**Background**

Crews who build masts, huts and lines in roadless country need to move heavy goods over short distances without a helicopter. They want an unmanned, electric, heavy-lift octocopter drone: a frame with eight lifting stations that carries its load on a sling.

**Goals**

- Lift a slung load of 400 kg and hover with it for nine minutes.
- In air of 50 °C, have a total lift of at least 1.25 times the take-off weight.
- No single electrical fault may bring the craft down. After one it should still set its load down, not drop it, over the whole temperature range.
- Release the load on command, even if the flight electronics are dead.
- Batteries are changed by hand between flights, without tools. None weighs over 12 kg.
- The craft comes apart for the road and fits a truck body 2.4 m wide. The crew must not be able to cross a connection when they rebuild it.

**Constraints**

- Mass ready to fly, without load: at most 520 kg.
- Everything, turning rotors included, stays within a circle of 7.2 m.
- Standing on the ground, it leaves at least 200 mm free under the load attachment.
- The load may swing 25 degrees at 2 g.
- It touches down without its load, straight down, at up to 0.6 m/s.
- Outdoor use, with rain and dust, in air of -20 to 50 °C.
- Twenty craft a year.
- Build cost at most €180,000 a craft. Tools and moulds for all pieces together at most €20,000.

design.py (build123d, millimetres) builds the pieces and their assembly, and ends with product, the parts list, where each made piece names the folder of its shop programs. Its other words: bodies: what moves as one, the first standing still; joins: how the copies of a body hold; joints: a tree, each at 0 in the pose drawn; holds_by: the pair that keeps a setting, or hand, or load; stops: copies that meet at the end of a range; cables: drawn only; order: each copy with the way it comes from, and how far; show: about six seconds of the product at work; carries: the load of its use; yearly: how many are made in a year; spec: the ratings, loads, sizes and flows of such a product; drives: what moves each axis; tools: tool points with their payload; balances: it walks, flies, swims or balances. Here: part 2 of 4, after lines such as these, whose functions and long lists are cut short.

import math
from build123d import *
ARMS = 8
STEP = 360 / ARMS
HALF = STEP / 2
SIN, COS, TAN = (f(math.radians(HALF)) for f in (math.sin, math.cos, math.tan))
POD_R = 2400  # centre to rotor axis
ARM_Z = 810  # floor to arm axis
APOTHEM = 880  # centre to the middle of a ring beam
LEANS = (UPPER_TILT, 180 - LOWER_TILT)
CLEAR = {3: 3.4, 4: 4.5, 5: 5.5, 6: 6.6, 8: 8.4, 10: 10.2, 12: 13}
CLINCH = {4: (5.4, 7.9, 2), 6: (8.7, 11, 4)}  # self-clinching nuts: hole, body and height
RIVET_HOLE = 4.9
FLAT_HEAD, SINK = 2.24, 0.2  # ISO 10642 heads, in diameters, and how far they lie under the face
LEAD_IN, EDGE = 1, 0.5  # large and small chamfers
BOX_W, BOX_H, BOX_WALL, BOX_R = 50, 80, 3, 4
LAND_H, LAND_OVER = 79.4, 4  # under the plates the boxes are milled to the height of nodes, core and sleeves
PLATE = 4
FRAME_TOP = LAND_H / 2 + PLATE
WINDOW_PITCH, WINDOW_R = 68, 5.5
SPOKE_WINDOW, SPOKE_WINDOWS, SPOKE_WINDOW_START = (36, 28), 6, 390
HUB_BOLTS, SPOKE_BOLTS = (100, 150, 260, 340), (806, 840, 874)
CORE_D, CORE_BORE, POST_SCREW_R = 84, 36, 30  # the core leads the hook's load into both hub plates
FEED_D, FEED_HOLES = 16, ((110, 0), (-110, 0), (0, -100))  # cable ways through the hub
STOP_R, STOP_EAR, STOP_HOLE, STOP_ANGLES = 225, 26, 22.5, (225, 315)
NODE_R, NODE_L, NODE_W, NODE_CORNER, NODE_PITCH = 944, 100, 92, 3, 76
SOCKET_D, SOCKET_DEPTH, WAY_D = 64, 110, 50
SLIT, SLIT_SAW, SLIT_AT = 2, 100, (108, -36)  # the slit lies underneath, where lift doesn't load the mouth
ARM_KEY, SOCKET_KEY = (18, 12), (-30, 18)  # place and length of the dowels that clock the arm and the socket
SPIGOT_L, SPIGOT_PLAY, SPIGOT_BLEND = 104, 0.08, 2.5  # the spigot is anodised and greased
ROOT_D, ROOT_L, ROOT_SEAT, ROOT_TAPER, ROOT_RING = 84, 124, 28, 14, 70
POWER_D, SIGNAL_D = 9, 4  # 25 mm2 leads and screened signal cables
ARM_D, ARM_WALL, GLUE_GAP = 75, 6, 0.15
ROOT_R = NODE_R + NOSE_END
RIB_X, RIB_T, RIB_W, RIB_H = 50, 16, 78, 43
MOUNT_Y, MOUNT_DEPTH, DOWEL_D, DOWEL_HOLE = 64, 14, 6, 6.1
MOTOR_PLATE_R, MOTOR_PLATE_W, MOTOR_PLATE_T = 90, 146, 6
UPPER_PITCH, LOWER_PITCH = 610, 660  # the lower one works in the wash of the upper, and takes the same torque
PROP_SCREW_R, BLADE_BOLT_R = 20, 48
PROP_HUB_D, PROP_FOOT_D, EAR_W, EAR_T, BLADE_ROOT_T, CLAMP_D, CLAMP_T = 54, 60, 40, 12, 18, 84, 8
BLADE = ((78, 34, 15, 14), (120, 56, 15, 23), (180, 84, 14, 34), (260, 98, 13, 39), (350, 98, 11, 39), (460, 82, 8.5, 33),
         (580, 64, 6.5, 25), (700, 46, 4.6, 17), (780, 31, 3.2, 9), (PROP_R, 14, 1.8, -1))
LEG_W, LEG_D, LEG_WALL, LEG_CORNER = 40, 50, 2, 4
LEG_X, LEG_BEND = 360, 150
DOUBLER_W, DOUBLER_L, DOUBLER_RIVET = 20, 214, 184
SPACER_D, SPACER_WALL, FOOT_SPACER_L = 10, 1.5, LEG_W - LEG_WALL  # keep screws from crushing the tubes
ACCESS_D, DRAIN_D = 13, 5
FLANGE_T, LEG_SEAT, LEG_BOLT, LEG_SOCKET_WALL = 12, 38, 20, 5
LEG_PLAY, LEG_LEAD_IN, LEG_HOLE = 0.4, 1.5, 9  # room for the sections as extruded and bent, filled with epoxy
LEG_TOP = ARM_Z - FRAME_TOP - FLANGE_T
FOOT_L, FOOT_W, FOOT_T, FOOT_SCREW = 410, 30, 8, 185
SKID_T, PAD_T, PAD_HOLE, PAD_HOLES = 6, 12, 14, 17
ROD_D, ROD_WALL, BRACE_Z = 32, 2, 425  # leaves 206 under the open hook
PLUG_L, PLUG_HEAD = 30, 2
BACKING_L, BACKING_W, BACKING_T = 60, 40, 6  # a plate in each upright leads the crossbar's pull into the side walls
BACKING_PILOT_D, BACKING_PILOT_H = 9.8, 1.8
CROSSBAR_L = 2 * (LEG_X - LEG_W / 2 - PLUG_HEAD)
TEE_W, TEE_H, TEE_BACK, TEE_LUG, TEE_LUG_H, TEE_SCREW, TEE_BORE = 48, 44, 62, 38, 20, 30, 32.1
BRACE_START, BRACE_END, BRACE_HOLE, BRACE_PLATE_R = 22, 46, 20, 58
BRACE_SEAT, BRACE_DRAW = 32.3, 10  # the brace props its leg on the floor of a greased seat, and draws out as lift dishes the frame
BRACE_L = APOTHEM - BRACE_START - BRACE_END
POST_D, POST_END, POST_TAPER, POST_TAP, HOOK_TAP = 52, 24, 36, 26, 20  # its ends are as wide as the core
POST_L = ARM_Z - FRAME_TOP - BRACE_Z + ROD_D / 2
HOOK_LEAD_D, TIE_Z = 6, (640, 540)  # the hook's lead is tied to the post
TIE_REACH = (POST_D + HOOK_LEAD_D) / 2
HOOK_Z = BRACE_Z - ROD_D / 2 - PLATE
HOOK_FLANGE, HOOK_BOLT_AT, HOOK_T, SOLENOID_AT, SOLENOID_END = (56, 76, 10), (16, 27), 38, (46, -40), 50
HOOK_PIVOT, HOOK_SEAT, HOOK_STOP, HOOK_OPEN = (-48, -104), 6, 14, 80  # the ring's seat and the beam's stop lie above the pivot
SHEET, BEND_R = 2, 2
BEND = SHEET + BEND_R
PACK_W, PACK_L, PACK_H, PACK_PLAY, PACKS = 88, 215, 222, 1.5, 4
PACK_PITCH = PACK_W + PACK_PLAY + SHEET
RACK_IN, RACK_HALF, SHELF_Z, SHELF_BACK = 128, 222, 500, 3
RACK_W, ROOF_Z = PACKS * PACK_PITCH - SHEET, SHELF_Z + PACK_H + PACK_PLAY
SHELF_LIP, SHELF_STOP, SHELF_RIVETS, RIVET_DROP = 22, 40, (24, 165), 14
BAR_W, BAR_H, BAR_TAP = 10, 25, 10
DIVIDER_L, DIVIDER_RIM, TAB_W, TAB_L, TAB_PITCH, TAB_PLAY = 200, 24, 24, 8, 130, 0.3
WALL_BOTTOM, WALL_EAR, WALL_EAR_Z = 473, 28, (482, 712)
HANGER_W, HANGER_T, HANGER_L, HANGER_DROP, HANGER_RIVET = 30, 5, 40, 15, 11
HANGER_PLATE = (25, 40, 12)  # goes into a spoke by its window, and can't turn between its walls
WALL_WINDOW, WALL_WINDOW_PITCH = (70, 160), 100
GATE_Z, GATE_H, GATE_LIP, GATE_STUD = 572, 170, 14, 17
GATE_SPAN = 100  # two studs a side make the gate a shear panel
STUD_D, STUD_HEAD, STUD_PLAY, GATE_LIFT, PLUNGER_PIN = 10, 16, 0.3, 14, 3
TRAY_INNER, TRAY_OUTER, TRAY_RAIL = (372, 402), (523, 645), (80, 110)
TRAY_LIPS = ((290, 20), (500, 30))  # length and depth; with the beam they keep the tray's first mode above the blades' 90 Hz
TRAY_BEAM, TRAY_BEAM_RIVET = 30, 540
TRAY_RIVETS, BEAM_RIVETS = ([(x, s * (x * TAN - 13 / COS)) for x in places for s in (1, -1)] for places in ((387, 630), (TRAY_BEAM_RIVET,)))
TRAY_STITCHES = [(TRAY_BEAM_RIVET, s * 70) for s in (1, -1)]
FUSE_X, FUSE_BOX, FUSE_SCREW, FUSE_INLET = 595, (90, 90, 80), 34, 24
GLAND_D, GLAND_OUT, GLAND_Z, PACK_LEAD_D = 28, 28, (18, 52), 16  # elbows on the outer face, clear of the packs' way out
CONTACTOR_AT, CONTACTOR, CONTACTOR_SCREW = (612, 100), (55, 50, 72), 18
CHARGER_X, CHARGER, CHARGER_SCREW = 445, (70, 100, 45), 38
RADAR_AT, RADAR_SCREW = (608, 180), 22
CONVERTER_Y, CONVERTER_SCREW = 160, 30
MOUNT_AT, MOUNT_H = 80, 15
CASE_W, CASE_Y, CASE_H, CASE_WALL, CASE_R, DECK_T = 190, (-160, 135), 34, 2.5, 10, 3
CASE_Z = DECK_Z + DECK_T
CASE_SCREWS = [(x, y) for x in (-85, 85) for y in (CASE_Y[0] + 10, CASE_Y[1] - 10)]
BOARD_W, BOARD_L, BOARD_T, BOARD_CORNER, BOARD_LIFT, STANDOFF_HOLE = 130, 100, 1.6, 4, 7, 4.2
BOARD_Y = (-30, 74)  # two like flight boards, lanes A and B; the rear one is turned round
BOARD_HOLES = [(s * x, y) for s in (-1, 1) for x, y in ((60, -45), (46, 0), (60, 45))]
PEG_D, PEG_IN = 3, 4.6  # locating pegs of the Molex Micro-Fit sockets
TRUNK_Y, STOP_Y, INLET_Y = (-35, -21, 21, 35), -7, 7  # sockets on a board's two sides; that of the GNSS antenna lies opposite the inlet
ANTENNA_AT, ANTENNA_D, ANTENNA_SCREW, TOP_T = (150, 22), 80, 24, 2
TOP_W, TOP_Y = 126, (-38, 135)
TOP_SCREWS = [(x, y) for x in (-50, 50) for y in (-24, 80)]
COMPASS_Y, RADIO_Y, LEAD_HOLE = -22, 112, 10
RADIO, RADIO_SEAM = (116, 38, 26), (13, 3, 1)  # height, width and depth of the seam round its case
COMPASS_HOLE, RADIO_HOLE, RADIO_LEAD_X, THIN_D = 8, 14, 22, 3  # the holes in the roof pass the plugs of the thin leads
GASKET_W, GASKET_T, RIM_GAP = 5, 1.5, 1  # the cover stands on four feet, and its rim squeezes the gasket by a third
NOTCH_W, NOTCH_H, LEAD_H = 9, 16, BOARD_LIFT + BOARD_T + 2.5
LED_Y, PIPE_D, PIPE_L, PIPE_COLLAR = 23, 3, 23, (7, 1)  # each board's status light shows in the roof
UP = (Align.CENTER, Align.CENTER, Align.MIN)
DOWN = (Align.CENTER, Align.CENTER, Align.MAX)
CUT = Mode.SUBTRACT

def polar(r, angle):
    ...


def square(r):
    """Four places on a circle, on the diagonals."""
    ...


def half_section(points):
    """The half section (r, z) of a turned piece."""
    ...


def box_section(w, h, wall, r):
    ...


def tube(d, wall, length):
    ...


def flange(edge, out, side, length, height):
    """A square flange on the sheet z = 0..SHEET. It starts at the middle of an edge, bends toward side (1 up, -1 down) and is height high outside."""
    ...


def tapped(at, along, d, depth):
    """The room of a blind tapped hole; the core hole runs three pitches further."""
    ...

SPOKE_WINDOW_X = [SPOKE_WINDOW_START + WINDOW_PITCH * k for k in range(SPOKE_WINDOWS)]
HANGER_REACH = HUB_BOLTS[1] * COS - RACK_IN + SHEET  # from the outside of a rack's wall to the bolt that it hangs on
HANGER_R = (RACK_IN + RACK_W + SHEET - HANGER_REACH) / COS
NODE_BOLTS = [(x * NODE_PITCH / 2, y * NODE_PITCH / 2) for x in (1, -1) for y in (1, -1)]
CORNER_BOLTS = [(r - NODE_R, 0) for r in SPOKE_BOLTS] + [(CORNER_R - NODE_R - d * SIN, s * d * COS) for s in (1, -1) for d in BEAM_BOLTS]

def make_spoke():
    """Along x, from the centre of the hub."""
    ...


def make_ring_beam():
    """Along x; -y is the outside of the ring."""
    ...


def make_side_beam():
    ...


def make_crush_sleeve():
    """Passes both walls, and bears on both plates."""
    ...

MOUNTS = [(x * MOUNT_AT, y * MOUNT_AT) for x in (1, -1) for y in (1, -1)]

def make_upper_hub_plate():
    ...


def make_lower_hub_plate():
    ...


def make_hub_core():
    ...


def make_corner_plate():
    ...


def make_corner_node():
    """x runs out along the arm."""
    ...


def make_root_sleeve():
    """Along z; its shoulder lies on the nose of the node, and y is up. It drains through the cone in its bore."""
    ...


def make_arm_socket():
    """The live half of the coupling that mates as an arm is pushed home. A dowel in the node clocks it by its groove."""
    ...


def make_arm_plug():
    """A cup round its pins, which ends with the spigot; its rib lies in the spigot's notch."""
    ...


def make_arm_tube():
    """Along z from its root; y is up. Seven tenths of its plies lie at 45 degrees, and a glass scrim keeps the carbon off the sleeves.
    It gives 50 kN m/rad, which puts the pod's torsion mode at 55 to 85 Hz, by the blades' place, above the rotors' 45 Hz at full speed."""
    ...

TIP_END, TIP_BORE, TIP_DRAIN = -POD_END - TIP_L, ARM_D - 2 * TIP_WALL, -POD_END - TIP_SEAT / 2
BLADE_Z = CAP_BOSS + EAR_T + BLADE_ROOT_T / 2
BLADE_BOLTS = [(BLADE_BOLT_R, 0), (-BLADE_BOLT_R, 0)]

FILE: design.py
def aerofoil(r, chord, thickness, lead, hand, pitch):
    """The blade's section at radius r, set to the propeller's pitch; the twist runs out toward the flat root."""
    angle = math.degrees(math.atan(pitch / (2 * math.pi * r))) * min(1, (r - BLADE[0][0]) / 110)
    camber = 0.04 * chord * (r > BLADE[0][0])
    point = lambda u, side: (lead - u * chord, hand * (4 * camber * u * (1 - u) + side * (1.25 * thickness * math.sqrt(u) * (1 - u) + 0.5 * u)))
    stations = (0.03, 0.12, 0.3, 0.55, 0.8, 1)
    points = [point(u, 1) for u in stations[::-1]] + [point(0, 0)] + [point(u, -1) for u in stations]
    with BuildSketch(Plane.YZ.offset(r).rotated((hand * angle, 0, 0))) as section:
        with BuildLine():
            Spline(*points)
            Line(points[-1], points[0])
        make_face()
    return section.sketch.face()


def blade(hand, pitch):
    """Along x from the rotor axis, leading edge toward +y; it lifts toward hand * z."""
    sections = [aerofoil(*row, hand, pitch) for row in BLADE]
    with BuildPart() as part:
        with BuildSketch():
            with Locations((BLADE_BOLT_R + 8, 0)):
                RectangleRounded(66, EAR_W - 2, 3)
            Circle(PROP_HUB_D / 2 + 0.1, mode=CUT)  # its hollow end keys the blade on the hub's boss
            with Locations((BLADE_BOLT_R + 26, -2)):
                RectangleRounded(20, EAR_W + 2, 5)
        extrude(amount=BLADE_ROOT_T / 2, both=True)
        loft(sections)
        with Locations(BLADE_BOLTS[0]):
            Hole(CLEAR[10] / 2, BLADE_ROOT_T)
    return part.part


def make_upper_blade():
    """Turns anticlockwise from above, against the lower one, so that their torques cancel."""
    return blade(1, UPPER_PITCH)


def make_lower_blade():
    """Turns clockwise from above."""
    return blade(-1, LOWER_PITCH)


# ---------------------------------------------------------------- legs and cargo point

SOLE = PAD_T + SKID_T
LEG_BOTTOM = SOLE + LEG_W / 2
POCKET = (LEG_D + 2 * LEG_PLAY, LEG_W + DOUBLER_W + 2 * LEG_PLAY, LEG_CORNER + LEG_PLAY)
POCKET_AT = (APOTHEM - NODE_R * COS, LEG_X + DOUBLER_W / 2 - NODE_R * SIN)
HOOP_HOLES = [(LEG_TOP - LEG_BOLT, LEG_HOLE), (BRACE_Z, CLEAR[10])]
HOOP_OPENINGS = [(LEG_TOP - DOUBLER_RIVET, RIVET_HOLE), (BRACE_Z, ACCESS_D)]  # in the outer wall only
DOUBLER_HOLES = [(LEG_BOLT, LEG_HOLE), (DOUBLER_RIVET, RIVET_HOLE)]


def make_leg_hoop():
    with BuildPart() as hoop:
        with BuildLine(Plane.XZ) as path:
            FilletPolyline((-LEG_X, LEG_TOP), (-LEG_X, LEG_BOTTOM), (LEG_X, LEG_BOTTOM), (LEG_X, LEG_TOP), radius=LEG_BEND)
        with BuildSketch(Plane.XY.offset(LEG_TOP)):
            with Locations((-LEG_X, 0)):
                add(box_section(LEG_W, LEG_D, LEG_WALL, LEG_CORNER))
        sweep(path=path.line)
        for z, d in HOOP_HOLES:
            with Locations(Plane.YZ), Locations((0, z)):
                Hole(d / 2)
        for z, d in HOOP_OPENINGS:
            with Locations(*[Plane((s * LEG_X, 0, z), z_dir=(s, 0, 0)) for s in (1, -1)]):
                Cylinder(d / 2, LEG_W, align=UP, mode=CUT)
        with Locations((FOOT_SCREW, 0), (-FOOT_SCREW, 0)):
            Cylinder(CLEAR[6] / 2, LEG_BOTTOM, align=UP, mode=CUT)
            with Locations((0, 0, LEG_BOTTOM)):
                Cylinder(CLEAR[SPACER_D] / 2, LEG_W, align=UP, mode=CUT)
        Cylinder(DRAIN_D / 2, LEG_BOTTOM, align=UP, mode=CUT)
    return hoop.part


def make_leg_doubler():
    with BuildPart() as doubler:
        extrude(box_section(DOUBLER_W, LEG_D, LEG_WALL, LEG_CORNER), amount=-DOUBLER_L)
        for down, d in DOUBLER_HOLES:
            with Locations(Plane.YZ), Locations((0, -down)):
                Hole(d / 2)
        with Locations(Plane.YZ), Locations((0, -DOUBLER_RIVET)):
            Cylinder(ACCESS_D / 2, DOUBLER_W, align=UP, mode=CUT)  # for the riveter's nose
    return doubler.part


def make_foot_spacer():
    return tube(SPACER_D, SPACER_WALL, FOOT_SPACER_L)


def make_brace_spacer():
    return tube(SPACER_D, SPACER_WALL, ROD_D)


SOCKET_FLANGE = (NODE_L + 4, NODE_W + 8, 12)
SOCKET_OUTSIDE = (LEG_D + 2 * LEG_SOCKET_WALL, LEG_W + DOUBLER_W + 2 * LEG_SOCKET_WALL, LEG_CORNER + LEG_SOCKET_WALL)


def pocket_place(hand):
    """The leg is turned against the node that it stands under; x points out of the leg's plane."""
    return Rot(0, 0, -hand * HALF) * Pos(POCKET_AT[0], hand * POCKET_AT[1], -FLANGE_T)


def leg_socket(hand):
    with BuildPart() as socket:
        with BuildSketch():
            RectangleRounded(*SOCKET_FLANGE)
        extrude(amount=-FLANGE_T)
        with BuildSketch(Plane(pocket_place(hand))):
            RectangleRounded(*SOCKET_OUTSIDE)
            RectangleRounded(*POCKET, mode=CUT)
        extrude(amount=-LEG_SEAT)
        chamfer(socket.faces().sort_by(Axis.Z)[0].inner_wires()[0].edges(), LEG_LEAD_IN)
        with Locations(*NODE_BOLTS):
            Hole(8 / 2)  # M8
        with Locations(pocket_place(hand) * Pos(0, 0, -LEG_BOLT) * Rot(90, 0, 0)):
            Hole(CLEAR[8] / 2)
    return socket.part


def make_right_leg_socket():
    return leg_socket(1)


def make_left_leg_socket():
    return leg_socket(-1)


def foot_strip(thickness, d):
    with BuildPart() as strip:
        Box(FOOT_L, FOOT_W, thickness, align=UP)
        with Locations((FOOT_SCREW, 0), (-FOOT_SCREW, 0)):
            Hole(d / 2)
    return strip.part


def make_foot_bar():
    return foot_strip(FOOT_T, CLEAR[6])


def make_skid():
    """Carries the foot's pad and is changed with it; tapped M6, with the leg's drain"""
    strip = foot_strip(SKID_T, 6)
    with BuildPart() as skid:
        add(strip)
        Hole(DRAIN_D / 2)
    return skid.part


def make_foot_pad():
    """Of 40 Shore A. Its holes soften it to 1.8 kN/mm, and leave the screws and the drain free"""
    with BuildPart() as pad:
        with BuildSketch():
            RectangleRounded(FOOT_L, FOOT_W, 4)
            with GridLocations(2 * FOOT_SCREW / (PAD_HOLES - 1), 0, PAD_HOLES, 1):
                Circle(PAD_HOLE / 2, mode=CUT)
        extrude(amount=PAD_T)
    return pad.part


def make_crossbar():
    return tube(ROD_D, ROD_WALL, CROSSBAR_L)


PLUG_R = ROD_D / 2 - ROD_WALL - 0.1
PLUG_OUTSIDE = [(ROD_D / 2, 0), (ROD_D / 2, PLUG_HEAD), (PLUG_R, PLUG_HEAD), (PLUG_R, PLUG_L - 1), (PLUG_R - 1, PLUG_L)]


def make_crossbar_plug():
    with BuildPart() as plug:
        revolve(half_section([(6 / 2, 0), *PLUG_OUTSIDE, (6 / 2, PLUG_L)]), Axis.Z)  # M6 right through
    return plug.part


def make_crossbar_plate():
    """Bonded inside an upright, under the crossbar's screw; x is up, and its pilot stands in the wall's hole"""
    with BuildPart() as plate:
        Box(BACKING_L, BACKING_W, BACKING_T, align=DOWN)
        Cylinder(BACKING_PILOT_D / 2, BACKING_PILOT_H, align=UP)
        chamfer(plate.edges().sort_by(Axis.Z)[-1], EDGE)
        Hole(CLEAR[6] / 2)
    return plate.part


def tee_outline():
    with BuildSketch() as outline:
        Circle(TEE_H / 2)
        Rectangle(TEE_BACK, TEE_H, align=(Align.MIN, Align.CENTER))
        Rectangle(TEE_LUG, TEE_LUG_H, align=(Align.MAX, Align.CENTER))
        fillet(outline.vertices().filter_by(lambda v: -TEE_LUG < v.X < -1), 6.5)
    return outline.sketch_local


def make_tee_clamp():
    """The crossbar runs along z, the brace along x, and y is up."""
    with BuildPart() as clamp:
        extrude(tee_outline(), amount=TEE_W / 2, both=True)
        Hole(TEE_BORE / 2)
        with Locations(Plane.YZ.offset(BRACE_START)):
            Cylinder(BRACE_SEAT / 2, TEE_BACK, align=UP, mode=CUT)
        Box(TEE_LUG, SLIT, TEE_W, align=(Align.MAX, Align.CENTER, Align.CENTER), mode=CUT)
        with Locations((BRACE_START + BRACE_HOLE, 0)):
            Hole(CLEAR[6] / 2)
        with Locations(Plane.XZ), Locations((-TEE_SCREW, 0)):
            Hole(6 / 2)  # M6 under the slit
            Cylinder(CLEAR[6] / 2, TEE_H, align=DOWN, mode=CUT)
    return clamp.part


def brace_slot():
    """Level in the tee clamp, whose bolt is left just snug."""
    with BuildSketch(Plane.YZ) as slot, Locations((0, BRACE_HOLE - BRACE_DRAW / 2)):
        SlotCenterToCenter(BRACE_DRAW, CLEAR[6], rotation=90)
    return slot.sketch


def make_brace():
    plain, slot = tube(ROD_D, ROD_WALL, BRACE_L), brace_slot()
    with BuildPart() as brace:
        add(plain)
        extrude(slot, amount=ROD_D, both=True, mode=CUT)
        with Locations(Plane.XZ), Locations((0, BRACE_L - BRACE_HOLE)):
            Hole(CLEAR[SPACER_D] / 2)  # upright at the hook
    return brace.part


HOOK_BOLTS = [(x * HOOK_BOLT_AT[0], y * HOOK_BOLT_AT[1]) for x in (1, -1) for y in (1, -1)]


def brace_plate(d, places):
    with BuildPart() as plate:
        with BuildSketch() as outline:
            Circle(BRACE_PLATE_R)
            for angle in (0, 90):
                RectangleRounded(2 * (BRACE_END + 2 * BRACE_HOLE), 44, 10, rotation=angle)
            fillet(outline.vertices().filter_by(lambda v: math.hypot(v.X, v.Y) < BRACE_PLATE_R + 1), 15)
            with Locations(*places):
                Circle(d / 2, mode=CUT)
            with PolarLocations(BRACE_END + BRACE_HOLE, 4):
                Circle(CLEAR[6] / 2, mode=CUT)
        extrude(amount=PLATE)
    return plate.part


def make_upper_brace_plate():
    return brace_plate(CORE_D + 1, [(0, 0)])


def make_lower_brace_plate():
    return brace_plate(CLEAR[8], HOOK_BOLTS)


POST_WAIST = [(CORE_D / 2, POST_L - POST_END), (POST_D / 2, POST_L - POST_END - POST_TAPER), (POST_D / 2, POST_END + POST_TAPER), (CORE_D / 2, POST_END)]


def make_hook_post():
    with BuildPart() as post:
        revolve(half_section([(CORE_BORE / 2, POST_L), (CORE_D / 2, POST_L), *POST_WAIST, (CORE_D / 2, 0), (CORE_BORE / 2, 0)]), Axis.Z)
        for at in HOOK_BOLTS:
            add(tapped((*at, 0), (0, 0, 1), 8, HOOK_TAP), mode=CUT)
        for at in square(POST_SCREW_R):
            add(tapped((*at, POST_L), (0, 0, -1), 12, POST_TAP), mode=CUT)
    return post.part


def make_hook_case():
    """The beam turns in one jaw and is latched in the other."""
    with BuildPart() as case:
        with BuildSketch(Plane.XZ) as side:
            Polygon((-28, -5), (-28, -16), (-70, -30), (-70, -124), (-28, -124), (-28, -62), (28, -62), (28, -118), (70, -118), (70, -16), (28, -16), (28, -5), align=None)
            fillet(side.vertices().filter_by(lambda v: v.Y < -20 or v.X > 60), 10)
        extrude(amount=HOOK_T / 2, both=True)
        with BuildSketch():
            RectangleRounded(*HOOK_FLANGE[:2], 8)
            with Locations(*HOOK_BOLTS):
                Circle(CLEAR[8] / 2, mode=CUT)
        extrude(amount=-HOOK_FLANGE[2])
        with Locations((0, 0, HOOK_PIVOT[1] + HOOK_STOP)):
            Box(160, 17, 60, align=DOWN, mode=CUT)
        with Locations(Plane.XZ):
            with Locations(HOOK_PIVOT):
                Hole(8.05)
            with Locations(SOLENOID_AT):
                Cylinder(21, SOLENOID_END, align=UP)  # release solenoid
        with BuildSketch(Plane.XZ.offset(-HOOK_T / 2)), Locations((SOLENOID_AT[0] + 10, SOLENOID_AT[1] - 24)):
            SlotOverall(60, 14, rotation=110)  # hand release
        extrude(amount=-8)
    return case.part


def make_hook():
    """The load beam, about its pivot. Let go, it is thrown open by the load until its tail stops it, and its spring shuts it again."""
    tail, span = 180 + HOOK_OPEN - math.degrees(math.asin((HOOK_STOP - 6) / 20)), -2 * HOOK_PIVOT[0]
    with BuildPart() as beam:
        with BuildSketch(Plane.XZ) as side:
            Polygon((0, 13), (0, -13), (span / 2 - 12, -20), (span / 2 + 12, -20), (span, -2), (span, HOOK_STOP), (span - 16, HOOK_STOP), (span / 2 + 8, HOOK_SEAT),
                    (span / 2 - 8, HOOK_SEAT), align=None)
            fillet(side.vertices().filter_by(lambda v: 1 < v.X < span - 20), 20)
            Circle(13)
            with Locations(polar(10, tail)):
                SlotCenterToCenter(20, 12, rotation=tail)
        extrude(amount=8, both=True)
        with Locations(Plane.XZ):
            Cylinder(8, HOOK_T - 1)
    return beam.part


# ---------------------------------------------------------------- racks and trays

WALL_FLANGES = [((s * (RACK_HALF - BEND), sum(WALL_EAR_Z) / 2), (s, 0), 1, WALL_EAR_Z[1] - WALL_EAR_Z[0], WALL_EAR) for s in (1, -1)]  # an ear for each gate
RIVET_LEVELS = (SHELF_Z - RIVET_DROP, ROOF_Z + RIVET_DROP)
SHELF_W, SHELF_L = RACK_W - 2 * BEND, PACK_L - BEND - BEND_R
SHELF_MIDDLE = SHELF_BACK + BEND_R + SHELF_L / 2
BAR_Y, BAR_Z = [SHELF_MIDDLE + s * (SHELF_L - BAR_W) / 2 for s in (-1, 1)], SHELF_Z - SHEET - BAR_H / 2
# the level that a wall hangs from, and how far fore and aft its hangers are
INNER_WALL, OUTER_WALL = (ARM_Z - FRAME_TOP, HUB_BOLTS[1] * SIN), (ARM_Z - BOX_H / 2, HANGER_R * SIN)


def rack_wall(top, hanger):
    """x runs fore and aft and y is the height; the packs lie on the side of -z."""
    ears = [flange(*row) for row in WALL_FLANGES]
    with BuildPart() as wall:
        with BuildSketch():
            with Locations((0, WALL_BOTTOM)):
                Rectangle(2 * (RACK_HALF - BEND), top - HANGER_T - 1 - WALL_BOTTOM, align=(Align.CENTER, Align.MIN))
            with Locations((0, (SHELF_Z + ROOF_Z) / 2)), GridLocations(WALL_WINDOW_PITCH, 0, 4, 1):
                RectangleRounded(*WALL_WINDOW, 14, mode=CUT)
            with Locations(*[(s * x, y) for s in (1, -1) for x in SHELF_RIVETS for y in RIVET_LEVELS]):
                Circle(RIVET_HOLE / 2, mode=CUT)
            with Locations(*[(s * hanger + d * HANGER_RIVET, top - HANGER_DROP) for s in (1, -1) for d in (1, -1)]):
                Circle(RIVET_HOLE / 2, mode=CUT)
            with Locations(*[(s * x, BAR_Z) for s in (1, -1) for x in BAR_Y]):
                Circle(CLEAR[5] / 2, mode=CUT)
        extrude(amount=SHEET)
        add(ears)
        with Locations(Plane.YZ), Locations((GATE_Z, GATE_STUD)):
            Hole(PLUNGER_PIN / 2 + STUD_PLAY)
            with GridLocations(GATE_SPAN, 0, 2, 1):
                Hole(CLINCH[6][0] / 2)
    return wall.part


def make_inner_rack_wall():
    return rack_wall(*INNER_WALL)


def make_outer_rack_wall():
    return rack_wall(*OUTER_WALL)


HANGER_BOLT = HANGER_T + HANGER_REACH


def make_rack_hanger():
    """An angle along z. Its leg along x is bolted under the frame, and that along y carries a wall on rivets in shear."""
    with BuildPart() as hanger:
        with BuildSketch():
            Rectangle(HANGER_W, HANGER_T, align=Align.MIN)
            Rectangle(HANGER_T, HANGER_W, align=Align.MIN)
        extrude(amount=HANGER_L / 2, both=True)
        with Locations(Plane.XZ), Locations((HANGER_BOLT, 0)):
            Hole(CLEAR[8] / 2)
        with Locations(Plane.YZ), Locations((HANGER_DROP, HANGER_RIVET), (HANGER_DROP, -HANGER_RIVET)):
            Hole(RIVET_HOLE / 2)
    return hanger.part


def make_hanger_plate():
    with BuildPart() as plate:
        Box(*HANGER_PLATE, align=UP)
        Hole(8 / 2)  # M8
    return plate.part


SHELF_FLANGES = [((s * SHELF_W / 2, SHELF_MIDDLE), (s, 0), -1, SHELF_L - 2 * (BAR_W + 1), SHELF_LIP) for s in (1, -1)]
SHELF_FLANGES += [((0, SHELF_MIDDLE + s * SHELF_L / 2), (0, s), -s, SHELF_W - 2 * BEND, height) for s, height in ((1, SHELF_LIP), (-1, SHELF_STOP))]


def make_battery_shelf():
    """y runs from the middle of the rack toward the gate. Turned over, it is the smooth roof that guides the packs and holds them down."""
    lips = [flange(*row) for row in SHELF_FLANGES]
    with BuildPart() as shelf:
        with BuildSketch(), Locations((0, SHELF_MIDDLE)):
            Rectangle(SHELF_W, SHELF_L)
            with GridLocations(PACK_PITCH, 0, PACKS, 1):
                RectangleRounded(54, 150, 14, mode=CUT)
            with GridLocations(PACK_PITCH, TAB_PITCH, PACKS - 1, 2):
                Rectangle(SHEET + TAB_PLAY, TAB_W + TAB_PLAY, mode=CUT)
        extrude(amount=SHEET)
        add(lips)
        with Locations(Plane.YZ), Locations(*[(y, SHEET - RIVET_DROP) for y in SHELF_RIVETS]):
            Hole(RIVET_HOLE / 2)
    return shelf.part


BAR_TAPS = [((s * RACK_W / 2, 0, 0), (-s, 0, 0)) for s in (1, -1)]


def make_shelf_bar():
    with BuildPart() as bar:
        Box(RACK_W, BAR_W, BAR_H)
        for at, along in BAR_TAPS:
            add(tapped(at, along, 5, BAR_TAP), mode=CUT)
    return bar.part


def make_rack_divider():
    """Stands on y = 0 between two packs, with its tabs in the slots of shelf and roof."""
    height = ROOF_Z - SHELF_Z - TAB_PLAY
    with BuildPart() as divider:
        with BuildSketch(), Locations((0, height / 2)):
            RectangleRounded(DIVIDER_L, height, 6)
            with GridLocations(TAB_PITCH, 0, 2, 1):
                RectangleRounded(TAB_W, height + 2 * TAB_L, 1.5)
            RectangleRounded(DIVIDER_L - 2 * DIVIDER_RIM, height - 2 * DIVIDER_RIM, 24, mode=CUT)
        extrude(amount=SHEET)
    return divider.part


GATE_W = RACK_W + 2 * (GATE_STUD + STUD_HEAD)
GATE_STUDS = [(x * (RACK_W / 2 + GATE_STUD), y * GATE_SPAN / 2) for y in (1, -1) for x in (1, -1)]
GATE_PLUNGERS = [(x * (RACK_W / 2 + GATE_STUD), 0) for x in (1, -1)]
GATE_FLANGES = [((0, s * (GATE_H / 2 - BEND)), (0, s), 1, GATE_W, GATE_LIP) for s in (1, -1)]


def make_rack_gate():
    """Hangs by its keyholes on four studs; two plungers keep it from lifting. Nothing is unscrewed to change the packs."""
    lips = [flange(*row) for row in GATE_FLANGES]
    with BuildPart() as gate:
        with BuildSketch():
            Rectangle(GATE_W, GATE_H - 2 * BEND)
            with GridLocations(PACK_PITCH / 2, 92, 2 * PACKS - 1, 2):
                RectangleRounded(16, 28, 3, mode=CUT)
            with Locations(*GATE_STUDS):
                with Locations((0, -(GATE_LIFT + STUD_PLAY) / 2)):
                    SlotCenterToCenter(GATE_LIFT, STUD_D + STUD_PLAY, rotation=90, mode=CUT)
                with Locations((0, -GATE_LIFT)):
                    Circle(STUD_HEAD / 2 + 0.5, mode=CUT)
            with Locations(*GATE_PLUNGERS):
                Circle(CLINCH[6][0] / 2, mode=CUT)
        extrude(amount=SHEET)
        add(lips)
    return gate.part

def make_gate_pad():
    """Squeezed by a quarter between gate and packs; the gate slides on its facing."""
    with BuildPart() as pad:
        Box(RACK_W - 8, 12, 5.5, align=DOWN)
    return pad.part


def make_battery_pack():
    """It stands on z = 0 with its back at y = 0."""
    with BuildPart() as pack:
        Box(PACK_W, PACK_L, PACK_H, align=(Align.CENTER, Align.MIN, Align.MIN))
        fillet(pack.edges(), 4)
        with Locations((0, PACK_L, PACK_H - 28)):
            Box(36, 2 * 14, 20, mode=CUT)  # socket
            with Locations((0, 0, -26)):
                Box(60, 2 * 20, 14, mode=CUT)  # grip
    return pack.part


def make_battery_plug():
    with BuildPart() as plug:
        with Locations((0, 16, 0)):
            Box(44, 32, 26)
        fillet(plug.edges().filter_by(Axis.Y), 5)
        with Locations((0, -7, 0)):
            Box(36, 14, 20)
    return plug.part


TRAY_SCREWS = [(FUSE_X + s * FUSE_SCREW, 0) for s in (1, -1)] + [(CHARGER_X, s * CHARGER_SCREW) for s in (1, -1)]
TRAY_SCREWS += [(CONTACTOR_AT[0] + d * CONTACTOR_SCREW, s * CONTACTOR_AT[1]) for s in (1, -1) for d in (1, -1)]
RADAR_SCREWS = [(RADAR_AT[0], RADAR_AT[1] + s * RADAR_SCREW) for s in (1, -1)]
TRAY_FLANGES = [((TRAY_INNER[0], 0), (-1, 0), -1, *TRAY_LIPS[0]), ((TRAY_OUTER[1], 0), (1, 0), -1, *TRAY_LIPS[1])]


def tray_edge(x):
    """A tray ends just short of the middle of its spokes."""
    return x * TAN - 2


def make_power_tray():
    """x runs out from the centre of the hub; its ends lie under two spokes."""
    lips = [flange(*row) for row in TRAY_FLANGES]
    with BuildPart() as tray:
        with BuildSketch():
            for a, b in (TRAY_INNER, TRAY_OUTER):
                Polygon((a, -tray_edge(a)), (b, -tray_edge(b)), (b, tray_edge(b)), (a, tray_edge(a)), align=None)
            with Locations(((TRAY_INNER[1] + TRAY_OUTER[0]) / 2, 0)):
                Rectangle(TRAY_OUTER[0] - TRAY_INNER[1], 2 * TRAY_RAIL[1])
            with Locations((502, 0)):
                RectangleRounded(34, 2 * TRAY_RAIL[0], 10, mode=CUT)
            with Locations((CHARGER_X, 72), (CHARGER_X, -72)):
                RectangleRounded(60, 26, 8, mode=CUT)
            with Locations(*TRAY_SCREWS, *RADAR_SCREWS):
                Circle(CLEAR[5] / 2, mode=CUT)
            with Locations(*TRAY_RIVETS, *BEAM_RIVETS, *TRAY_STITCHES):
                Circle(RIVET_HOLE / 2, mode=CUT)
        extrude(amount=SHEET)
        add(lips)
    return tray.part


def make_tray_beam():
    """An angle from spoke to spoke; x runs out from the centre of the hub, and z down from the tray."""
    heel, half = TRAY_OUTER[0], tray_edge(TRAY_OUTER[0])
    with BuildPart() as beam:
        with BuildSketch(Plane.XZ), Locations((heel, 0)):
            Rectangle(TRAY_BEAM, SHEET, align=Align.MIN)
            Rectangle(SHEET, TRAY_BEAM, align=Align.MIN)
        extrude(amount=half + TRAY_BEAM, both=True)
        for s in (1, -1):
            split(bisect_by=Plane((heel, s * half, 0), z_dir=(SIN, -s * COS, 0)))
        with Locations(*BEAM_RIVETS, *TRAY_STITCHES):
            Hole(RIVET_HOLE / 2)
    return beam.part


def unit(size, screws, d=5, depth=10, corner=5):
    """The case of a bought unit, with threaded metal inserts in its underside"""
    with BuildPart() as case:
        Box(*size, align=UP)
        fillet(case.edges().filter_by(Axis.Z), corner)
        chamfer(case.edges().group_by(Axis.Z)[-1], 2)
        with Locations(*screws):
            Cylinder(d / 2, depth, align=UP, mode=CUT)
    return case.part


def along_x(d):
    return [(d, 0), (-d, 0)]


def along_y(d):
    return [(0, d), (0, -d)]


GLAND_X = FUSE_BOX[0] / 2 + GLAND_OUT


def make_fuse_box():
    case = unit(FUSE_BOX, along_x(FUSE_SCREW))
    with BuildPart() as box:
        add(case)
        with Locations((0, 0, FUSE_BOX[2])), GridLocations(0, 38, 1, 2):  # a lid over each fuse
            Box(66, 28, 5, align=UP)
        for y in (FUSE_INLET, -FUSE_INLET):  # elbow glands, which grip the packs' leads
            with BuildLine() as elbow:
                FilletPolyline((FUSE_BOX[0] / 2, y, GLAND_Z[1]), (GLAND_X, y, GLAND_Z[1]), (GLAND_X, y, GLAND_Z[0]), radius=GLAND_D / 2)
            with BuildSketch(Plane.XY.offset(GLAND_Z[0])), Locations((GLAND_X, y)):
                Circle(GLAND_D / 2 - 2)
            sweep(path=elbow.line)
            with BuildSketch(Plane.XY.offset(GLAND_Z[0])), Locations((GLAND_X, y)):
                RegularPolygon(GLAND_D / 2, 6, major_radius=False)
            extrude(amount=GLAND_D / 2)
    return box.part


def make_contactor():
    case = unit((*CONTACTOR[:2], CONTACTOR[2] - 14), along_x(CONTACTOR_SCREW))
    with BuildPart() as contactor:
        add(case)
        with Locations((0, 0, CONTACTOR[2] - 14)):
            Cylinder(20, 14, align=UP)  # coil
    return contactor.part


def make_precharge_unit():
    return unit(CHARGER, along_y(CHARGER_SCREW))


def make_radar_altimeter():
    return unit((56, 64, 20), along_y(RADAR_SCREW))


def make_avionics_converter():
    with BuildPart() as converter:
        Box(80, 44, 38, align=UP)
        with Locations((0, 0, 38)), GridLocations(9, 0, 8, 1):
            Box(5, 44, 20, mode=CUT)
        Box(24, 2 * CONVERTER_SCREW + 14, 4, align=UP)
        with Locations(*along_y(CONVERTER_SCREW)):
            Hole(CLEAR[4] / 2)
    return converter.part


# ---------------------------------------------------------------- avionics

CASE_L, CASE_MIDDLE = CASE_Y[1] - CASE_Y[0], sum(CASE_Y) / 2
ANTENNAS = [(s * ANTENNA_AT[0], ANTENNA_AT[1]) for s in (1, -1)]
RADIO_LEADS = [(s * RADIO_LEAD_X, RADIO_Y) for s in (1, -1)]
LEAD_HOLES = [((0, COMPASS_Y), COMPASS_HOLE), *[(at, RADIO_HOLE) for at in RADIO_LEADS]]
LANES = list(zip(BOARD_Y, (1, -1)))  # the middle of each board, and the way that it faces
STANDOFFS = [(turn * x, middle + turn * y) for middle, turn in LANES for x, y in BOARD_HOLES]
NOTCH_Y = [middle + turn * y for middle, turn in LANES for y in (*TRUNK_Y, STOP_Y, INLET_Y)]
LEDS = [(0, middle + turn * LED_Y) for middle, turn in LANES]
COMPASS_SCREW, RADIO_SCREW = 13, 44
UNIT_SCREWS = [(s * COMPASS_SCREW, COMPASS_Y) for s in (1, -1)] + [(s * RADIO_SCREW, RADIO_Y) for s in (1, -1)]
UNIT_SCREWS += [(x, y + s * ANTENNA_SCREW) for x, y in ANTENNAS for s in (1, -1)]


def make_avionics_deck():
    with BuildPart() as deck:
        with BuildSketch():
            with Locations((0, CASE_MIDDLE)):
                RectangleRounded(CASE_W, CASE_L, CASE_R)
            with Locations(*MOUNTS):
                Circle(CLEAR[4] / 2, mode=CUT)
            with Locations(*CASE_SCREWS):
                Circle(CLINCH[4][0] / 2, mode=CUT)
            with Locations(*STANDOFFS):
                Circle(STANDOFF_HOLE / 2, mode=CUT)
            with Locations(FEED_HOLES[2]):
                Circle(FEED_D / 2, mode=CUT)
        extrude(amount=DECK_T)
    return deck.part


def make_avionics_cover():
    with BuildPart() as cover:
        with BuildSketch(), Locations((0, CASE_MIDDLE)):
            RectangleRounded(CASE_W, CASE_L, CASE_R)
        extrude(amount=CASE_H)
        chamfer(cover.edges().group_by(Axis.Z)[-1], 2)
        with BuildSketch(), Locations((0, CASE_MIDDLE)):
            RectangleRounded(CASE_W - 2 * CASE_WALL, CASE_L - 2 * CASE_WALL, CASE_R - CASE_WALL)
        extrude(amount=CASE_H - CASE_WALL, mode=CUT)
        with Locations(*CASE_SCREWS):
            Cylinder(8.5, CASE_H - CASE_WALL, align=UP)
        with Locations((0, CASE_MIDDLE)):
            Box(CASE_W, CASE_L, RIM_GAP, align=UP, mode=CUT)
        with Locations(*CASE_SCREWS):
            Cylinder(4.5, RIM_GAP, align=UP)  # feet
            Hole(CLEAR[4] / 2)
        with Locations((0, 0, CASE_H)):
            with Locations(*TOP_SCREWS):
                Cylinder(6, 12, align=DOWN)
                Cylinder(2.5, 10, align=DOWN, mode=CUT)  # for M4 inserts
            with Locations(*UNIT_SCREWS[:4]):  # blind pockets for the heads of the units' screws
                Cylinder(7, 3 + CASE_WALL, align=DOWN)
                Cylinder(4.5, 3, align=DOWN, mode=CUT)
            for at, d in LEAD_HOLES:
                with Locations(at):
                    Cylinder(d / 2, CASE_WALL, align=DOWN, mode=CUT)
            with Locations(*LEDS):
                CounterBoreHole(CLEAR[PIPE_D] / 2, PIPE_COLLAR[0] / 2 + 0.3, PIPE_COLLAR[1], CASE_WALL)
        with BuildSketch(Plane.YZ), Locations(*[(y, 0) for y in NOTCH_Y]):  # a notch for each lead
            SlotOverall(2 * NOTCH_H, NOTCH_W, rotation=90)
        extrude(amount=CASE_W, both=True, mode=CUT)
    return cover.part


def make_cover_gasket():
    with BuildPart() as gasket:
        with BuildSketch(), Locations((0, CASE_MIDDLE)):
            add(box_section(CASE_W, CASE_L, GASKET_W, CASE_R))
        extrude(amount=GASKET_T)
    return gasket.part


def make_antenna_plate():
    with BuildPart() as plate:
        with BuildSketch() as outline:
            with Locations((0, sum(TOP_Y) / 2)):
                Rectangle(TOP_W, TOP_Y[1] - TOP_Y[0])
            with Locations((0, ANTENNA_AT[1] + 20)):
                Rectangle(2 * ANTENNA_AT[0], 32)
            with Locations(*ANTENNAS):
                Circle(ANTENNA_D / 2 + 2)
            fillet(outline.vertices().filter_by(lambda v: abs(v.X) < ANTENNA_AT[0] and abs(v.Y - ANTENNA_AT[1]) > 1), 8)
            with Locations(*TOP_SCREWS, *UNIT_SCREWS, *LEDS):
                Circle(CLEAR[4] / 2, mode=CUT)
            with Locations(*ANTENNAS):
                Circle(LEAD_HOLE / 2, mode=CUT)
            for at, d in LEAD_HOLES:  # room for the flanges of the roof's seals
                with Locations(at):
                    Circle(d / 2 + 2.5, mode=CUT)
        extrude(amount=TOP_T)
    return plate.part


def make_flight_board():
    with BuildPart() as board:
        with BuildSketch():
            RectangleRounded(BOARD_W, BOARD_L, BOARD_CORNER)
            with Locations(*BOARD_HOLES):
                Circle(3.2 / 2, mode=CUT)
            with Locations((0, PEG_IN - BOARD_L / 2), (PEG_IN - BOARD_W / 2, INLET_Y)):
                Circle(PEG_D / 2, mode=CUT)
        extrude(amount=BOARD_T)
    return board.part


def make_gnss_antenna():
    with BuildPart() as antenna:
        Cylinder(ANTENNA_D / 2, 16, align=UP)
        fillet(antenna.edges().group_by(Axis.Z)[-1], 7)
        with Locations(*along_y(ANTENNA_SCREW)):
            Cylinder(4 / 2, 8, align=UP, mode=CUT)
    return antenna.part


def make_compass():
    return unit((36, 24, 16), along_x(COMPASS_SCREW), 4, 8, 3)


def make_radio():
    case = unit(RADIO, along_x(RADIO_SCREW), 4, 8)
    with BuildPart() as radio:
        add(case)
        with BuildSketch(Plane.XY.offset(RADIO_SEAM[0])):
            add(box_section(RADIO[0] + 2, RADIO[1] + 2, 1 + RADIO_SEAM[2], 6))
        extrude(amount=RADIO_SEAM[1] / 2, both=True, mode=CUT)
    return radio.part


def make_stop_switch():
    with BuildPart() as switch:
        revolve(half_section([(0, -44), (10, -44), (10, -14), (11, -14), (11, 0), (15, 0), (15, 6), (9, 6), (9, 14), (20, 14), (20, 22), (14, 28), (0, 29)]), Axis.Z)
    return switch.part


# ---------------------------------------------------------------- standard parts

def make_cap_screw(d, length):
    """ISO 4762"""
    head = {4: 7, 6: 10, 8: 13, 10: 16, 12: 18}[d]
    with BuildPart() as screw:
        revolve(half_section([(0, -length), (d / 2 - 0.5, -length), (d / 2, 0.5 - length), (d / 2, 0), (head / 2, 0), (head / 2, 0.9 * d), (0.45 * head, d), (0, d)]), Axis.Z)
        with BuildSketch(Plane.XY.offset(d)):
            RegularPolygon(0.4 * d, 6, major_radius=False)
        extrude(amount=-0.55 * d, mode=CUT)
    return screw.part


def make_button_screw(d, length):
    """ISO 7380"""
    head, k = {3: 5.7, 4: 7.6, 5: 9.5, 6: 10.5, 8: 14, 10: 17.5}[d], 0.55 * d
    with BuildPart() as screw:
        revolve(half_section([(0, -length), (0.4 * d, -length), (d / 2, 0.1 * d - length), (d / 2, 0), (head / 2, 0), (head / 2, 0.15 * k),
                              (0.44 * head, 0.5 * k), (0.4 * d, k), (0, k)]), Axis.Z)
        with BuildSketch(Plane.XY.offset(k)):
            RegularPolygon(0.31 * d, 6, major_radius=False)
        extrude(amount=-0.6 * k, mode=CUT)
    return screw.part


def make_countersunk_screw(d, length):
    """ISO 10642"""
    with BuildPart() as screw:
        revolve(half_section([(0, -length), (0.4 * d, -length), (d / 2, 0.1 * d - length), (d / 2, (1 - FLAT_HEAD) * d / 2), (FLAT_HEAD * d / 2, 0), (0, 0)]), Axis.Z)
        with BuildSketch():
            RegularPolygon(0.32 * d, 6, major_radius=False)
        extrude(amount=-0.4 * d, mode=CUT)
    return screw.part


def make_nut(d, flats, height, collar=0):
    with BuildPart() as nut:
        with BuildSketch():
            RegularPolygon(flats / 2, 6, major_radius=False)
        extrude(amount=height)
        if collar:
            Cylinder(0.45 * flats, height + collar, align=UP)
        Hole(d / 2)
    return nut.part


def make_rivet(grip):
    with BuildPart() as rivet:
        revolve(half_section([(0, 2), (2.5, 1.8), (5, 0.7), (5, 0), (2.4, 0), (2.4, -grip), (3.5, -grip - 1), (3.5, -grip - 2.5), (2.6, -grip - 4.8), (0, -grip - 4.8)]), Axis.Z)
    return rivet.part


def make_dowel(length):
    with BuildPart() as dowel:
        Cylinder(DOWEL_D / 2, length, align=UP)
        chamfer(dowel.edges().filter_by(GeomType.CIRCLE), 0.6)
    return dowel.part


def make_clamping_lever():
    with BuildPart() as lever:
        for x, z, w, h in ((0, 21, 13, 11), (24, 26, 12, 9), (50, 37, 14, 10), (78, 42, 15, 9)):
            with BuildSketch(Plane((x, 0, z), x_dir=(0, 1, 0), z_dir=(1, 0, 0))):
                Ellipse(w / 2, h / 2)
        loft()
        revolve(half_section([(0, -30), (3.2, -30), (4, -29.2), (4, 0), (8, 0), (8, 8), (11, 8), (9.7, 29), (8, 31), (0, 31)]), Axis.Z)
    return lever.part


def make_gate_stud():
    """Its shoulder seats on z = 0."""
    neck = SHEET + STUD_PLAY
    with BuildPart() as stud:
        revolve(half_section([(0, -8), (2.5, -8), (3, -7.5), (3, 0), (STUD_D / 2, 0), (STUD_D / 2, neck), (STUD_HEAD / 2 - 1, neck), (STUD_HEAD / 2, neck + 1),
                              (STUD_HEAD / 2, neck + 2), (STUD_HEAD / 2 - 2, neck + 4), (0, neck + 4)]), Axis.Z)
        with BuildSketch(Plane.XY.offset(neck + 4)):
            RegularPolygon(2, 6, major_radius=False)
        extrude(amount=-3, mode=CUT)
    return stud.part


PLUNGER_SEAT, PLUNGER_THREAD = SHEET + CLINCH[6][2], 5


def make_plunger_body():
    """Its hexagon seats on z = 0."""
    with BuildPart() as body:
        with BuildSketch():
            RegularPolygon(5, 6, major_radius=False)
        extrude(amount=12)
        Cylinder(6 / 2, PLUNGER_THREAD, align=DOWN)
        Hole(PLUNGER_PIN / 2 + 0.03)
    return body.part


def make_plunger_pin():
    r, tip = PLUNGER_PIN / 2, -PLUNGER_SEAT - 3.5
    with BuildPart() as pin:
        revolve(half_section([(0, tip), (r - 0.4, tip), (r, tip + 0.4), (r, 12), (5.5, 12), (5.5, 18), (9, 22), (9, 25), (6, 27), (0, 27)]), Axis.Z)
    return pin.part


def make_clinch_nut(d):
    hole, body, height = CLINCH[d]
    with BuildPart() as nut:
        revolve(half_section([(d / 2, -0.9), (hole / 2, -0.9), (hole / 2, 0), (body / 2, 0), (body / 2, height), (d / 2, height)]), Axis.Z)
    return nut.part


def make_standoff():
    return tube(STANDOFF_HOLE, (STANDOFF_HOLE - 3) / 2, DECK_T + BOARD_LIFT)


def make_insert():
    with BuildPart() as insert:
        Cylinder(2.5, 8, align=DOWN)
        Hole(4 / 2)
    return insert.part


def make_grommet(hole, bore, panel):
    """The panel lies under z = 0; a tapered lip leads it in and holds it."""
    r = hole / 2
    with BuildPart() as grommet:
        revolve(half_section([(bore / 2, 2), (r + 1.2, 2), (r + 2, 1.2), (r + 2, 0), (r, 0), (r, -panel), (r + 0.8, -panel), (r - 0.8, -panel - 2), (bore / 2, -panel - 2)]), Axis.Z)
    return grommet.part


def make_window_grommet():
    """For a spoke's window; the wall lies under z = 0."""
    with BuildPart() as grommet:
        for z, height, grow in ((0, 2, 2), (-BOX_WALL, BOX_WALL, 0), (-BOX_WALL - 1.5, 1.5, 0.6)):
            with BuildSketch(Plane.XY.offset(z)):
                RectangleRounded(*[side + 2 * grow for side in SPOKE_WINDOW], WINDOW_R + grow)
                RectangleRounded(*[side - 4 for side in SPOKE_WINDOW], WINDOW_R - 2, mode=CUT)
            extrude(amount=height)
    return grommet.part


def make_notch_seal():
    """Grips a cable in a notch of the avionics cover; x runs through the wall."""
    with BuildPart() as seal:
        for x, length, grow in ((-CASE_WALL / 2, CASE_WALL, 0), (CASE_WALL / 2, 1.5, 1.5), (-CASE_WALL / 2 - 1.5, 1.5, 1.5)):
            with BuildSketch(Plane.YZ.offset(x)):
                SlotOverall(2 * (NOTCH_H + grow), NOTCH_W + 2 * grow, rotation=90)
                with Locations((0, LEAD_H)):
                    Circle(SIGNAL_D / 2, mode=CUT)
            extrude(amount=length)
        split(bisect_by=Plane.XY.offset(RIM_GAP))
    return seal.part


def make_cable_tie():
    """Round the hook's post and its lead."""
    slant = math.degrees(math.asin((POST_D - HOOK_LEAD_D) / 2 / TIE_REACH))
    with BuildPart() as tie:
        with BuildSketch():
            for grow, mode in ((1.3, Mode.ADD), (0, CUT)):
                (a, b), (c, d) = polar(POST_D / 2 + grow, -slant), polar(HOOK_LEAD_D / 2 + grow, -slant)
                Circle(POST_D / 2 + grow, mode=mode)
                Polygon((a, b), (-a, b), (-c, d - TIE_REACH), (c, d - TIE_REACH), align=None, mode=mode)
                with Locations((0, -TIE_REACH)):
                    Circle(HOOK_LEAD_D / 2 + grow, mode=mode)
        extrude(amount=2.4, both=True)
        with Locations((0, POST_D / 2 + 3, 0)):
            Box(8, 5.6, 7.9)
    return tie.part


def make_tube_plug():
    bore = TIP_BORE / 2
    with BuildPart() as plug:
        revolve(half_section([(0, 3), (ARM_D / 2 - 1, 3), (ARM_D / 2, 2), (ARM_D / 2, 0), (bore - 1.2, 0), (bore - 1.2, -17), (bore - 2.8, -17), (bore - 2.8, 0), (0, 0)]), Axis.Z)
        with BuildSketch(*[Plane.XY.offset(-3.7 * k) for k in range(1, 5)]):
            Circle(bore + 0.02)
            Circle(bore - 2, mode=CUT)
        extrude(amount=0.9)
    return plug.part


def make_light_pipe():
    """Its collar is sealed into the cover, under the antenna plate."""
    with BuildPart() as pipe:
        Cylinder(PIPE_D / 2, PIPE_L, align=DOWN)
        Cylinder(PIPE_COLLAR[0] / 2, PIPE_COLLAR[1], align=DOWN)
        Cylinder(PIPE_D / 2, TOP_T, align=UP)
    return pipe.part


def make_rubber_mount():
    with BuildPart() as mount:
        revolve(half_section([(0, -10), (2, -10), (2, 0), (7.5, 0), (7.5, MOUNT_H), (2, MOUNT_H), (2, MOUNT_H + 10), (0, MOUNT_H + 10)]), Axis.Z)
    return mount.part


# ---------------------------------------------------------------- places

def spread(frames, *places):
    """Each place in each frame, frame by frame."""
    return [frame * place for frame in frames for place in places]


def on(z, points, flip=False):
    """Fasteners that stand on, or hang under, the level z."""
    return [Pos(x, y, z) * Rot(180 * flip, 0, 0) for x, y in points]


def toward(at, way):
    return Location(Plane(at, z_dir=way))


ACROSS = Location(Plane.YZ)  # z along x, y up
CENTRE = Pos(0, 0, ARM_Z)
ARM = [CENTRE * Rot(0, 0, HALF + STEP * k) for k in range(ARMS)]
BAY = [CENTRE * Rot(0, 0, STEP * k) for k in range(ARMS)]
FRONT_BAY, REAR_BAY = 6, 2
NODE, POD = spread(ARM, Pos(NODE_R, 0, 0)), spread(ARM, Pos(POD_R, 0, 0))
BEAM = spread(BAY, Pos(APOTHEM, 0, 0) * Rot(0, 0, 90))
POD_ENDS = (Rot(0, 0, 0), Rot(0, 0, 180))
DRIVE = spread(POD, *[Rot(lean, 0, 0) for lean in LEANS])  # upper, lower, upper, ...
MOTOR, ESC = spread(DRIVE, Pos(0, 0, RIB_H + MOTOR_PLATE_T)), spread(DRIVE, Pos(0, RIB_W, 0))
TUBE = spread(ARM, Pos(ROOT_R + ROOT_SEAT, 0, 0) * ACROSS)
ROTOR = spread(MOTOR, Rot(0, 0, 90))
BLADES = spread(POD_ENDS, Pos(0, 0, BLADE_Z))
LEG = [Rot(0, 0, 90 * k) * Pos(0, -APOTHEM, 0) for k in range(4)]
UPRIGHT = spread(LEG, *POD_ENDS)
CAGE = spread(POD_ENDS, Pos(RACK_IN + RACK_W / 2, 0, 0))
SHELF = spread(CAGE, *POD_ENDS)
GATE = spread(SHELF, Location(Plane((0, RACK_HALF, GATE_Z), x_dir=(-1, 0, 0), z_dir=(0, 1, 0))))
WALL = [Location(Plane((s * RACK_W / 2, 0, 0), x_dir=(0, s, 0), z_dir=(s, 0, 0))) for s in (-1, 1)]
HANGERS = [spread(CAGE, *[wall * Location(Plane((s * at, top, SHEET + HANGER_T), x_dir=(0, 0, -1), z_dir=(-1, 0, 0))) for s in (1, -1)])
           for wall, (top, at) in zip(WALL, (INNER_WALL, OUTER_WALL))]  # inner, outer
HANGER_RIVETS = [toward((0, HANGER_DROP, s * HANGER_RIVET), (-1, 0, 0)) for s in (1, -1)]
UNDER_HANGER = toward((HANGER_BOLT, HANGER_T, 0), (0, 1, 0))
RACK_SPOKES = (0, 3, 4, 7)
DIVIDERS = [Pos(PACK_PITCH * (k - (PACKS - 2) / 2) - SHEET / 2, SHELF_MIDDLE, SHELF_Z) * ACROSS for k in range(PACKS - 1)]
PACK = spread(SHELF, *[Pos(PACK_PITCH * (k - (PACKS - 1) / 2), SHELF_BACK, SHELF_Z) for k in range(PACKS)])
PLUG = spread(PACK, Pos(0, PACK_L, PACK_H - 28))
TRAY = spread(BAY, Pos(0, 0, -BOX_H / 2))
FRAME_BOLTS = [(r - NODE_R, 0) for r in HUB_BOLTS] + CORNER_BOLTS
PLAIN_BOLTS = [NODE[k] * Pos(*at) for k in range(ARMS) for at in FRAME_BOLTS if k not in RACK_SPOKES or at != FRAME_BOLTS[1]]  # the others carry the racks too
SOCKET_FACES = (LEG_X + LEG_W / 2 + DOUBLER_W + LEG_SOCKET_WALL, LEG_X - LEG_W / 2 - LEG_SOCKET_WALL)
BRACE_BOLTS = [polar(BRACE_END + BRACE_HOLE, 90 * k) for k in range(4)]
BACKING = Location(Plane((LEG_X - LEG_W / 2 + LEG_WALL, 0, BRACE_Z), x_dir=(0, 0, 1), z_dir=(-1, 0, 0)))
TEE_SIDES = [toward((s * TEE_W / 2, BRACE_START + BRACE_HOLE, BRACE_Z), (s, 0, 0)) for s in (1, -1)]
STOPS = [polar(STOP_R, angle) for angle in STOP_ANGLES]
TOP_Z = CASE_Z + CASE_H
FED_WINDOWS = (0, 1, 3, 4)  # the windows of a spoke that leads pass
GUARDED = [Location(Plane((SPOKE_WINDOW_X[k], s * BOX_W / 2, 0), x_dir=(1, 0, 0), z_dir=(0, s, 0))) for s in (1, -1) for k in FED_WINDOWS]
NOTCHES = [Pos(s * (CASE_W - CASE_WALL) / 2, y, CASE_Z) for y in NOTCH_Y for s in (1, -1)]
BOARD_Z = CASE_Z + BOARD_LIFT

if __name__ == "__main__":
    def copies(piece, places):
        return [place * piece for place in places]

    assembly = Compound(children=[
        CENTRE * Pos(0, 0, -FRAME_TOP) * make_lower_hub_plate(),  # Lower hub plate-1
        CENTRE * Pos(0, 0, LAND_H / 2) * make_upper_hub_plate(),  # Upper hub plate-1
        CENTRE * Pos(0, 0, -LAND_H / 2) * make_hub_core(),  # Hub core-1
        *copies(make_spoke(), ARM),  # Spoke
        *copies(make_ring_beam(), BEAM[1:4] + BEAM[5:]),  # Ring beam
        *copies(make_side_beam(), BEAM[::4]),  # Side beam
        *copies(make_corner_node(), NODE),  # Corner node
        *copies(make_dowel(ARM_KEY[1]), spread(NODE, *on(LAND_H / 2, [(ARM_KEY[0], 0)], True))),  # Arm key
        *copies(make_dowel(SOCKET_KEY[1]), spread(NODE, *on(LAND_H / 2, [(SOCKET_KEY[0], 0)], True))),  # Socket key
        *copies(make_corner_plate(), spread(NODE, Pos(0, 0, -FRAME_TOP), Pos(0, 0, LAND_H / 2))),  # Corner plate
        *copies(make_crush_sleeve(), spread(NODE, *on(-LAND_H / 2, FRAME_BOLTS))),  # Crush sleeve
        *copies(make_cap_screw(8, 100), spread(PLAIN_BOLTS, Pos(0, 0, FRAME_TOP))),  # Frame bolt
        *copies(make_nut(8, 13, 6.8, 2.4), spread(PLAIN_BOLTS, *on(-FRAME_TOP, [(0, 0)], True))),  # Frame nut
        *copies(make_cap_screw(8, 100), spread(NODE, *on(FRAME_TOP, NODE_BOLTS))),  # Node bolt, thread lock

        *copies(make_right_leg_socket(), spread(NODE[::2], Pos(0, 0, -FRAME_TOP))),  # Right leg socket
        *copies(make_left_leg_socket(), spread(NODE[1::2], Pos(0, 0, -FRAME_TOP))),  # Left leg socket
        *copies(make_leg_hoop(), LEG),  # Leg hoop
        *copies(make_leg_doubler(), spread(UPRIGHT, Pos(LEG_X + (LEG_W + DOUBLER_W) / 2, 0, LEG_TOP))),  # Leg doubler
        *copies(make_button_screw(8, 80), spread(UPRIGHT, toward((SOCKET_FACES[0], 0, LEG_TOP - LEG_BOLT), (1, 0, 0)))),  # Leg bolt
        *copies(make_nut(8, 13, 6.8, 2.4), spread(UPRIGHT, toward((SOCKET_FACES[1], 0, LEG_TOP - LEG_BOLT), (-1, 0, 0)))),  # Leg nut
        *copies(make_rivet(2 * LEG_WALL), spread(UPRIGHT, toward((LEG_X + LEG_W / 2 + LEG_WALL, 0, LEG_TOP - DOUBLER_RIVET), (1, 0, 0)))),  # Doubler rivet
        *copies(make_foot_pad(), LEG),  # Foot pad
        *copies(make_skid(), spread(LEG, Pos(0, 0, PAD_T))),  # Skid
        *copies(make_foot_spacer(), spread(UPRIGHT, Pos(FOOT_SCREW, 0, SOLE + LEG_WALL))),  # Foot spacer
        *copies(make_foot_bar(), spread(LEG, Pos(0, 0, SOLE + LEG_W))),  # Foot bar
        *copies(make_cap_screw(6, 55), spread(UPRIGHT, Pos(FOOT_SCREW, 0, SOLE + LEG_W + FOOT_T))),  # Foot screw, thread lock
        *copies(make_crossbar(), spread(LEG, Pos(-CROSSBAR_L / 2, 0, BRACE_Z) * ACROSS)),  # Crossbar
        *copies(make_crossbar_plug(), spread(UPRIGHT, toward((LEG_X - LEG_W / 2, 0, BRACE_Z), (-1, 0, 0)))),  # Crossbar plug
        *copies(make_crossbar_plate(), spread(UPRIGHT, BACKING)),  # Crossbar plate
        *copies(make_cap_screw(6, 20), spread(UPRIGHT, toward((LEG_X - LEG_W / 2 + LEG_WALL + BACKING_T, 0, BRACE_Z), (1, 0, 0)))),  # Crossbar screw, thread lock
        *copies(make_tee_clamp(), spread(LEG, Pos(0, 0, BRACE_Z) * ACROSS)),  # Tee clamp
        *copies(make_cap_screw(6, 20), spread(LEG, Pos(0, -TEE_SCREW, BRACE_Z + TEE_LUG_H / 2))),  # Tee screw, thread lock
        *copies(make_brace(), spread(LEG, Pos(0, BRACE_START, BRACE_Z) * Rot(-90, 0, 0))),  # Brace
        *copies(make_cap_screw(6, 60), spread(LEG, TEE_SIDES[0])),  # Tee bolt
        *copies(make_nut(6, 10, 5.2, 1.8), spread(LEG, TEE_SIDES[1])),  # Tee nut
        Pos(0, 0, BRACE_Z + ROD_D / 2) * make_upper_brace_plate(),  # Upper brace plate-1
        *copies(make_brace_spacer(), on(BRACE_Z - ROD_D / 2, BRACE_BOLTS)),  # Brace spacer
        Pos(0, 0, HOOK_Z) * make_lower_brace_plate(),  # Lower brace plate-1
        *copies(make_button_screw(6, 55), on(HOOK_Z, BRACE_BOLTS, True)),  # Brace bolt
        *copies(make_nut(6, 10, 5.2, 1.8), on(BRACE_Z + ROD_D / 2 + PLATE, BRACE_BOLTS)),  # Brace nut
        Pos(0, 0, HOOK_Z + PLATE) * make_hook_post(),  # Hook post-1
        *copies(make_cap_screw(12, 110), on(ARM_Z + FRAME_TOP, square(POST_SCREW_R))),  # Post screw, thread lock
        Pos(0, 0, HOOK_Z) * make_hook_case(),  # Cargo hook case-1
        Pos(HOOK_PIVOT[0], 0, HOOK_Z + HOOK_PIVOT[1]) * make_hook(),  # Cargo hook-1
        *copies(make_cap_screw(8, 30), on(HOOK_Z - HOOK_FLANGE[2], HOOK_BOLTS, True)),  # Hook screw, thread lock

        *copies(make_root_sleeve(), spread(ARM, Pos(ROOT_R, 0, 0) * ACROSS)),  # Root sleeve
        *copies(make_arm_socket(), spread(ARM, Pos(ROOT_R - SOCKET_DEPTH, 0, 0) * ACROSS)),  # Arm socket
        *copies(make_arm_plug(), spread(ARM, Pos(ROOT_R - SPIGOT_L, 0, 0) * Rot(0, 0, 180) * ACROSS)),  # Arm plug
        *copies(make_arm_tube(), TUBE),  # Arm tube
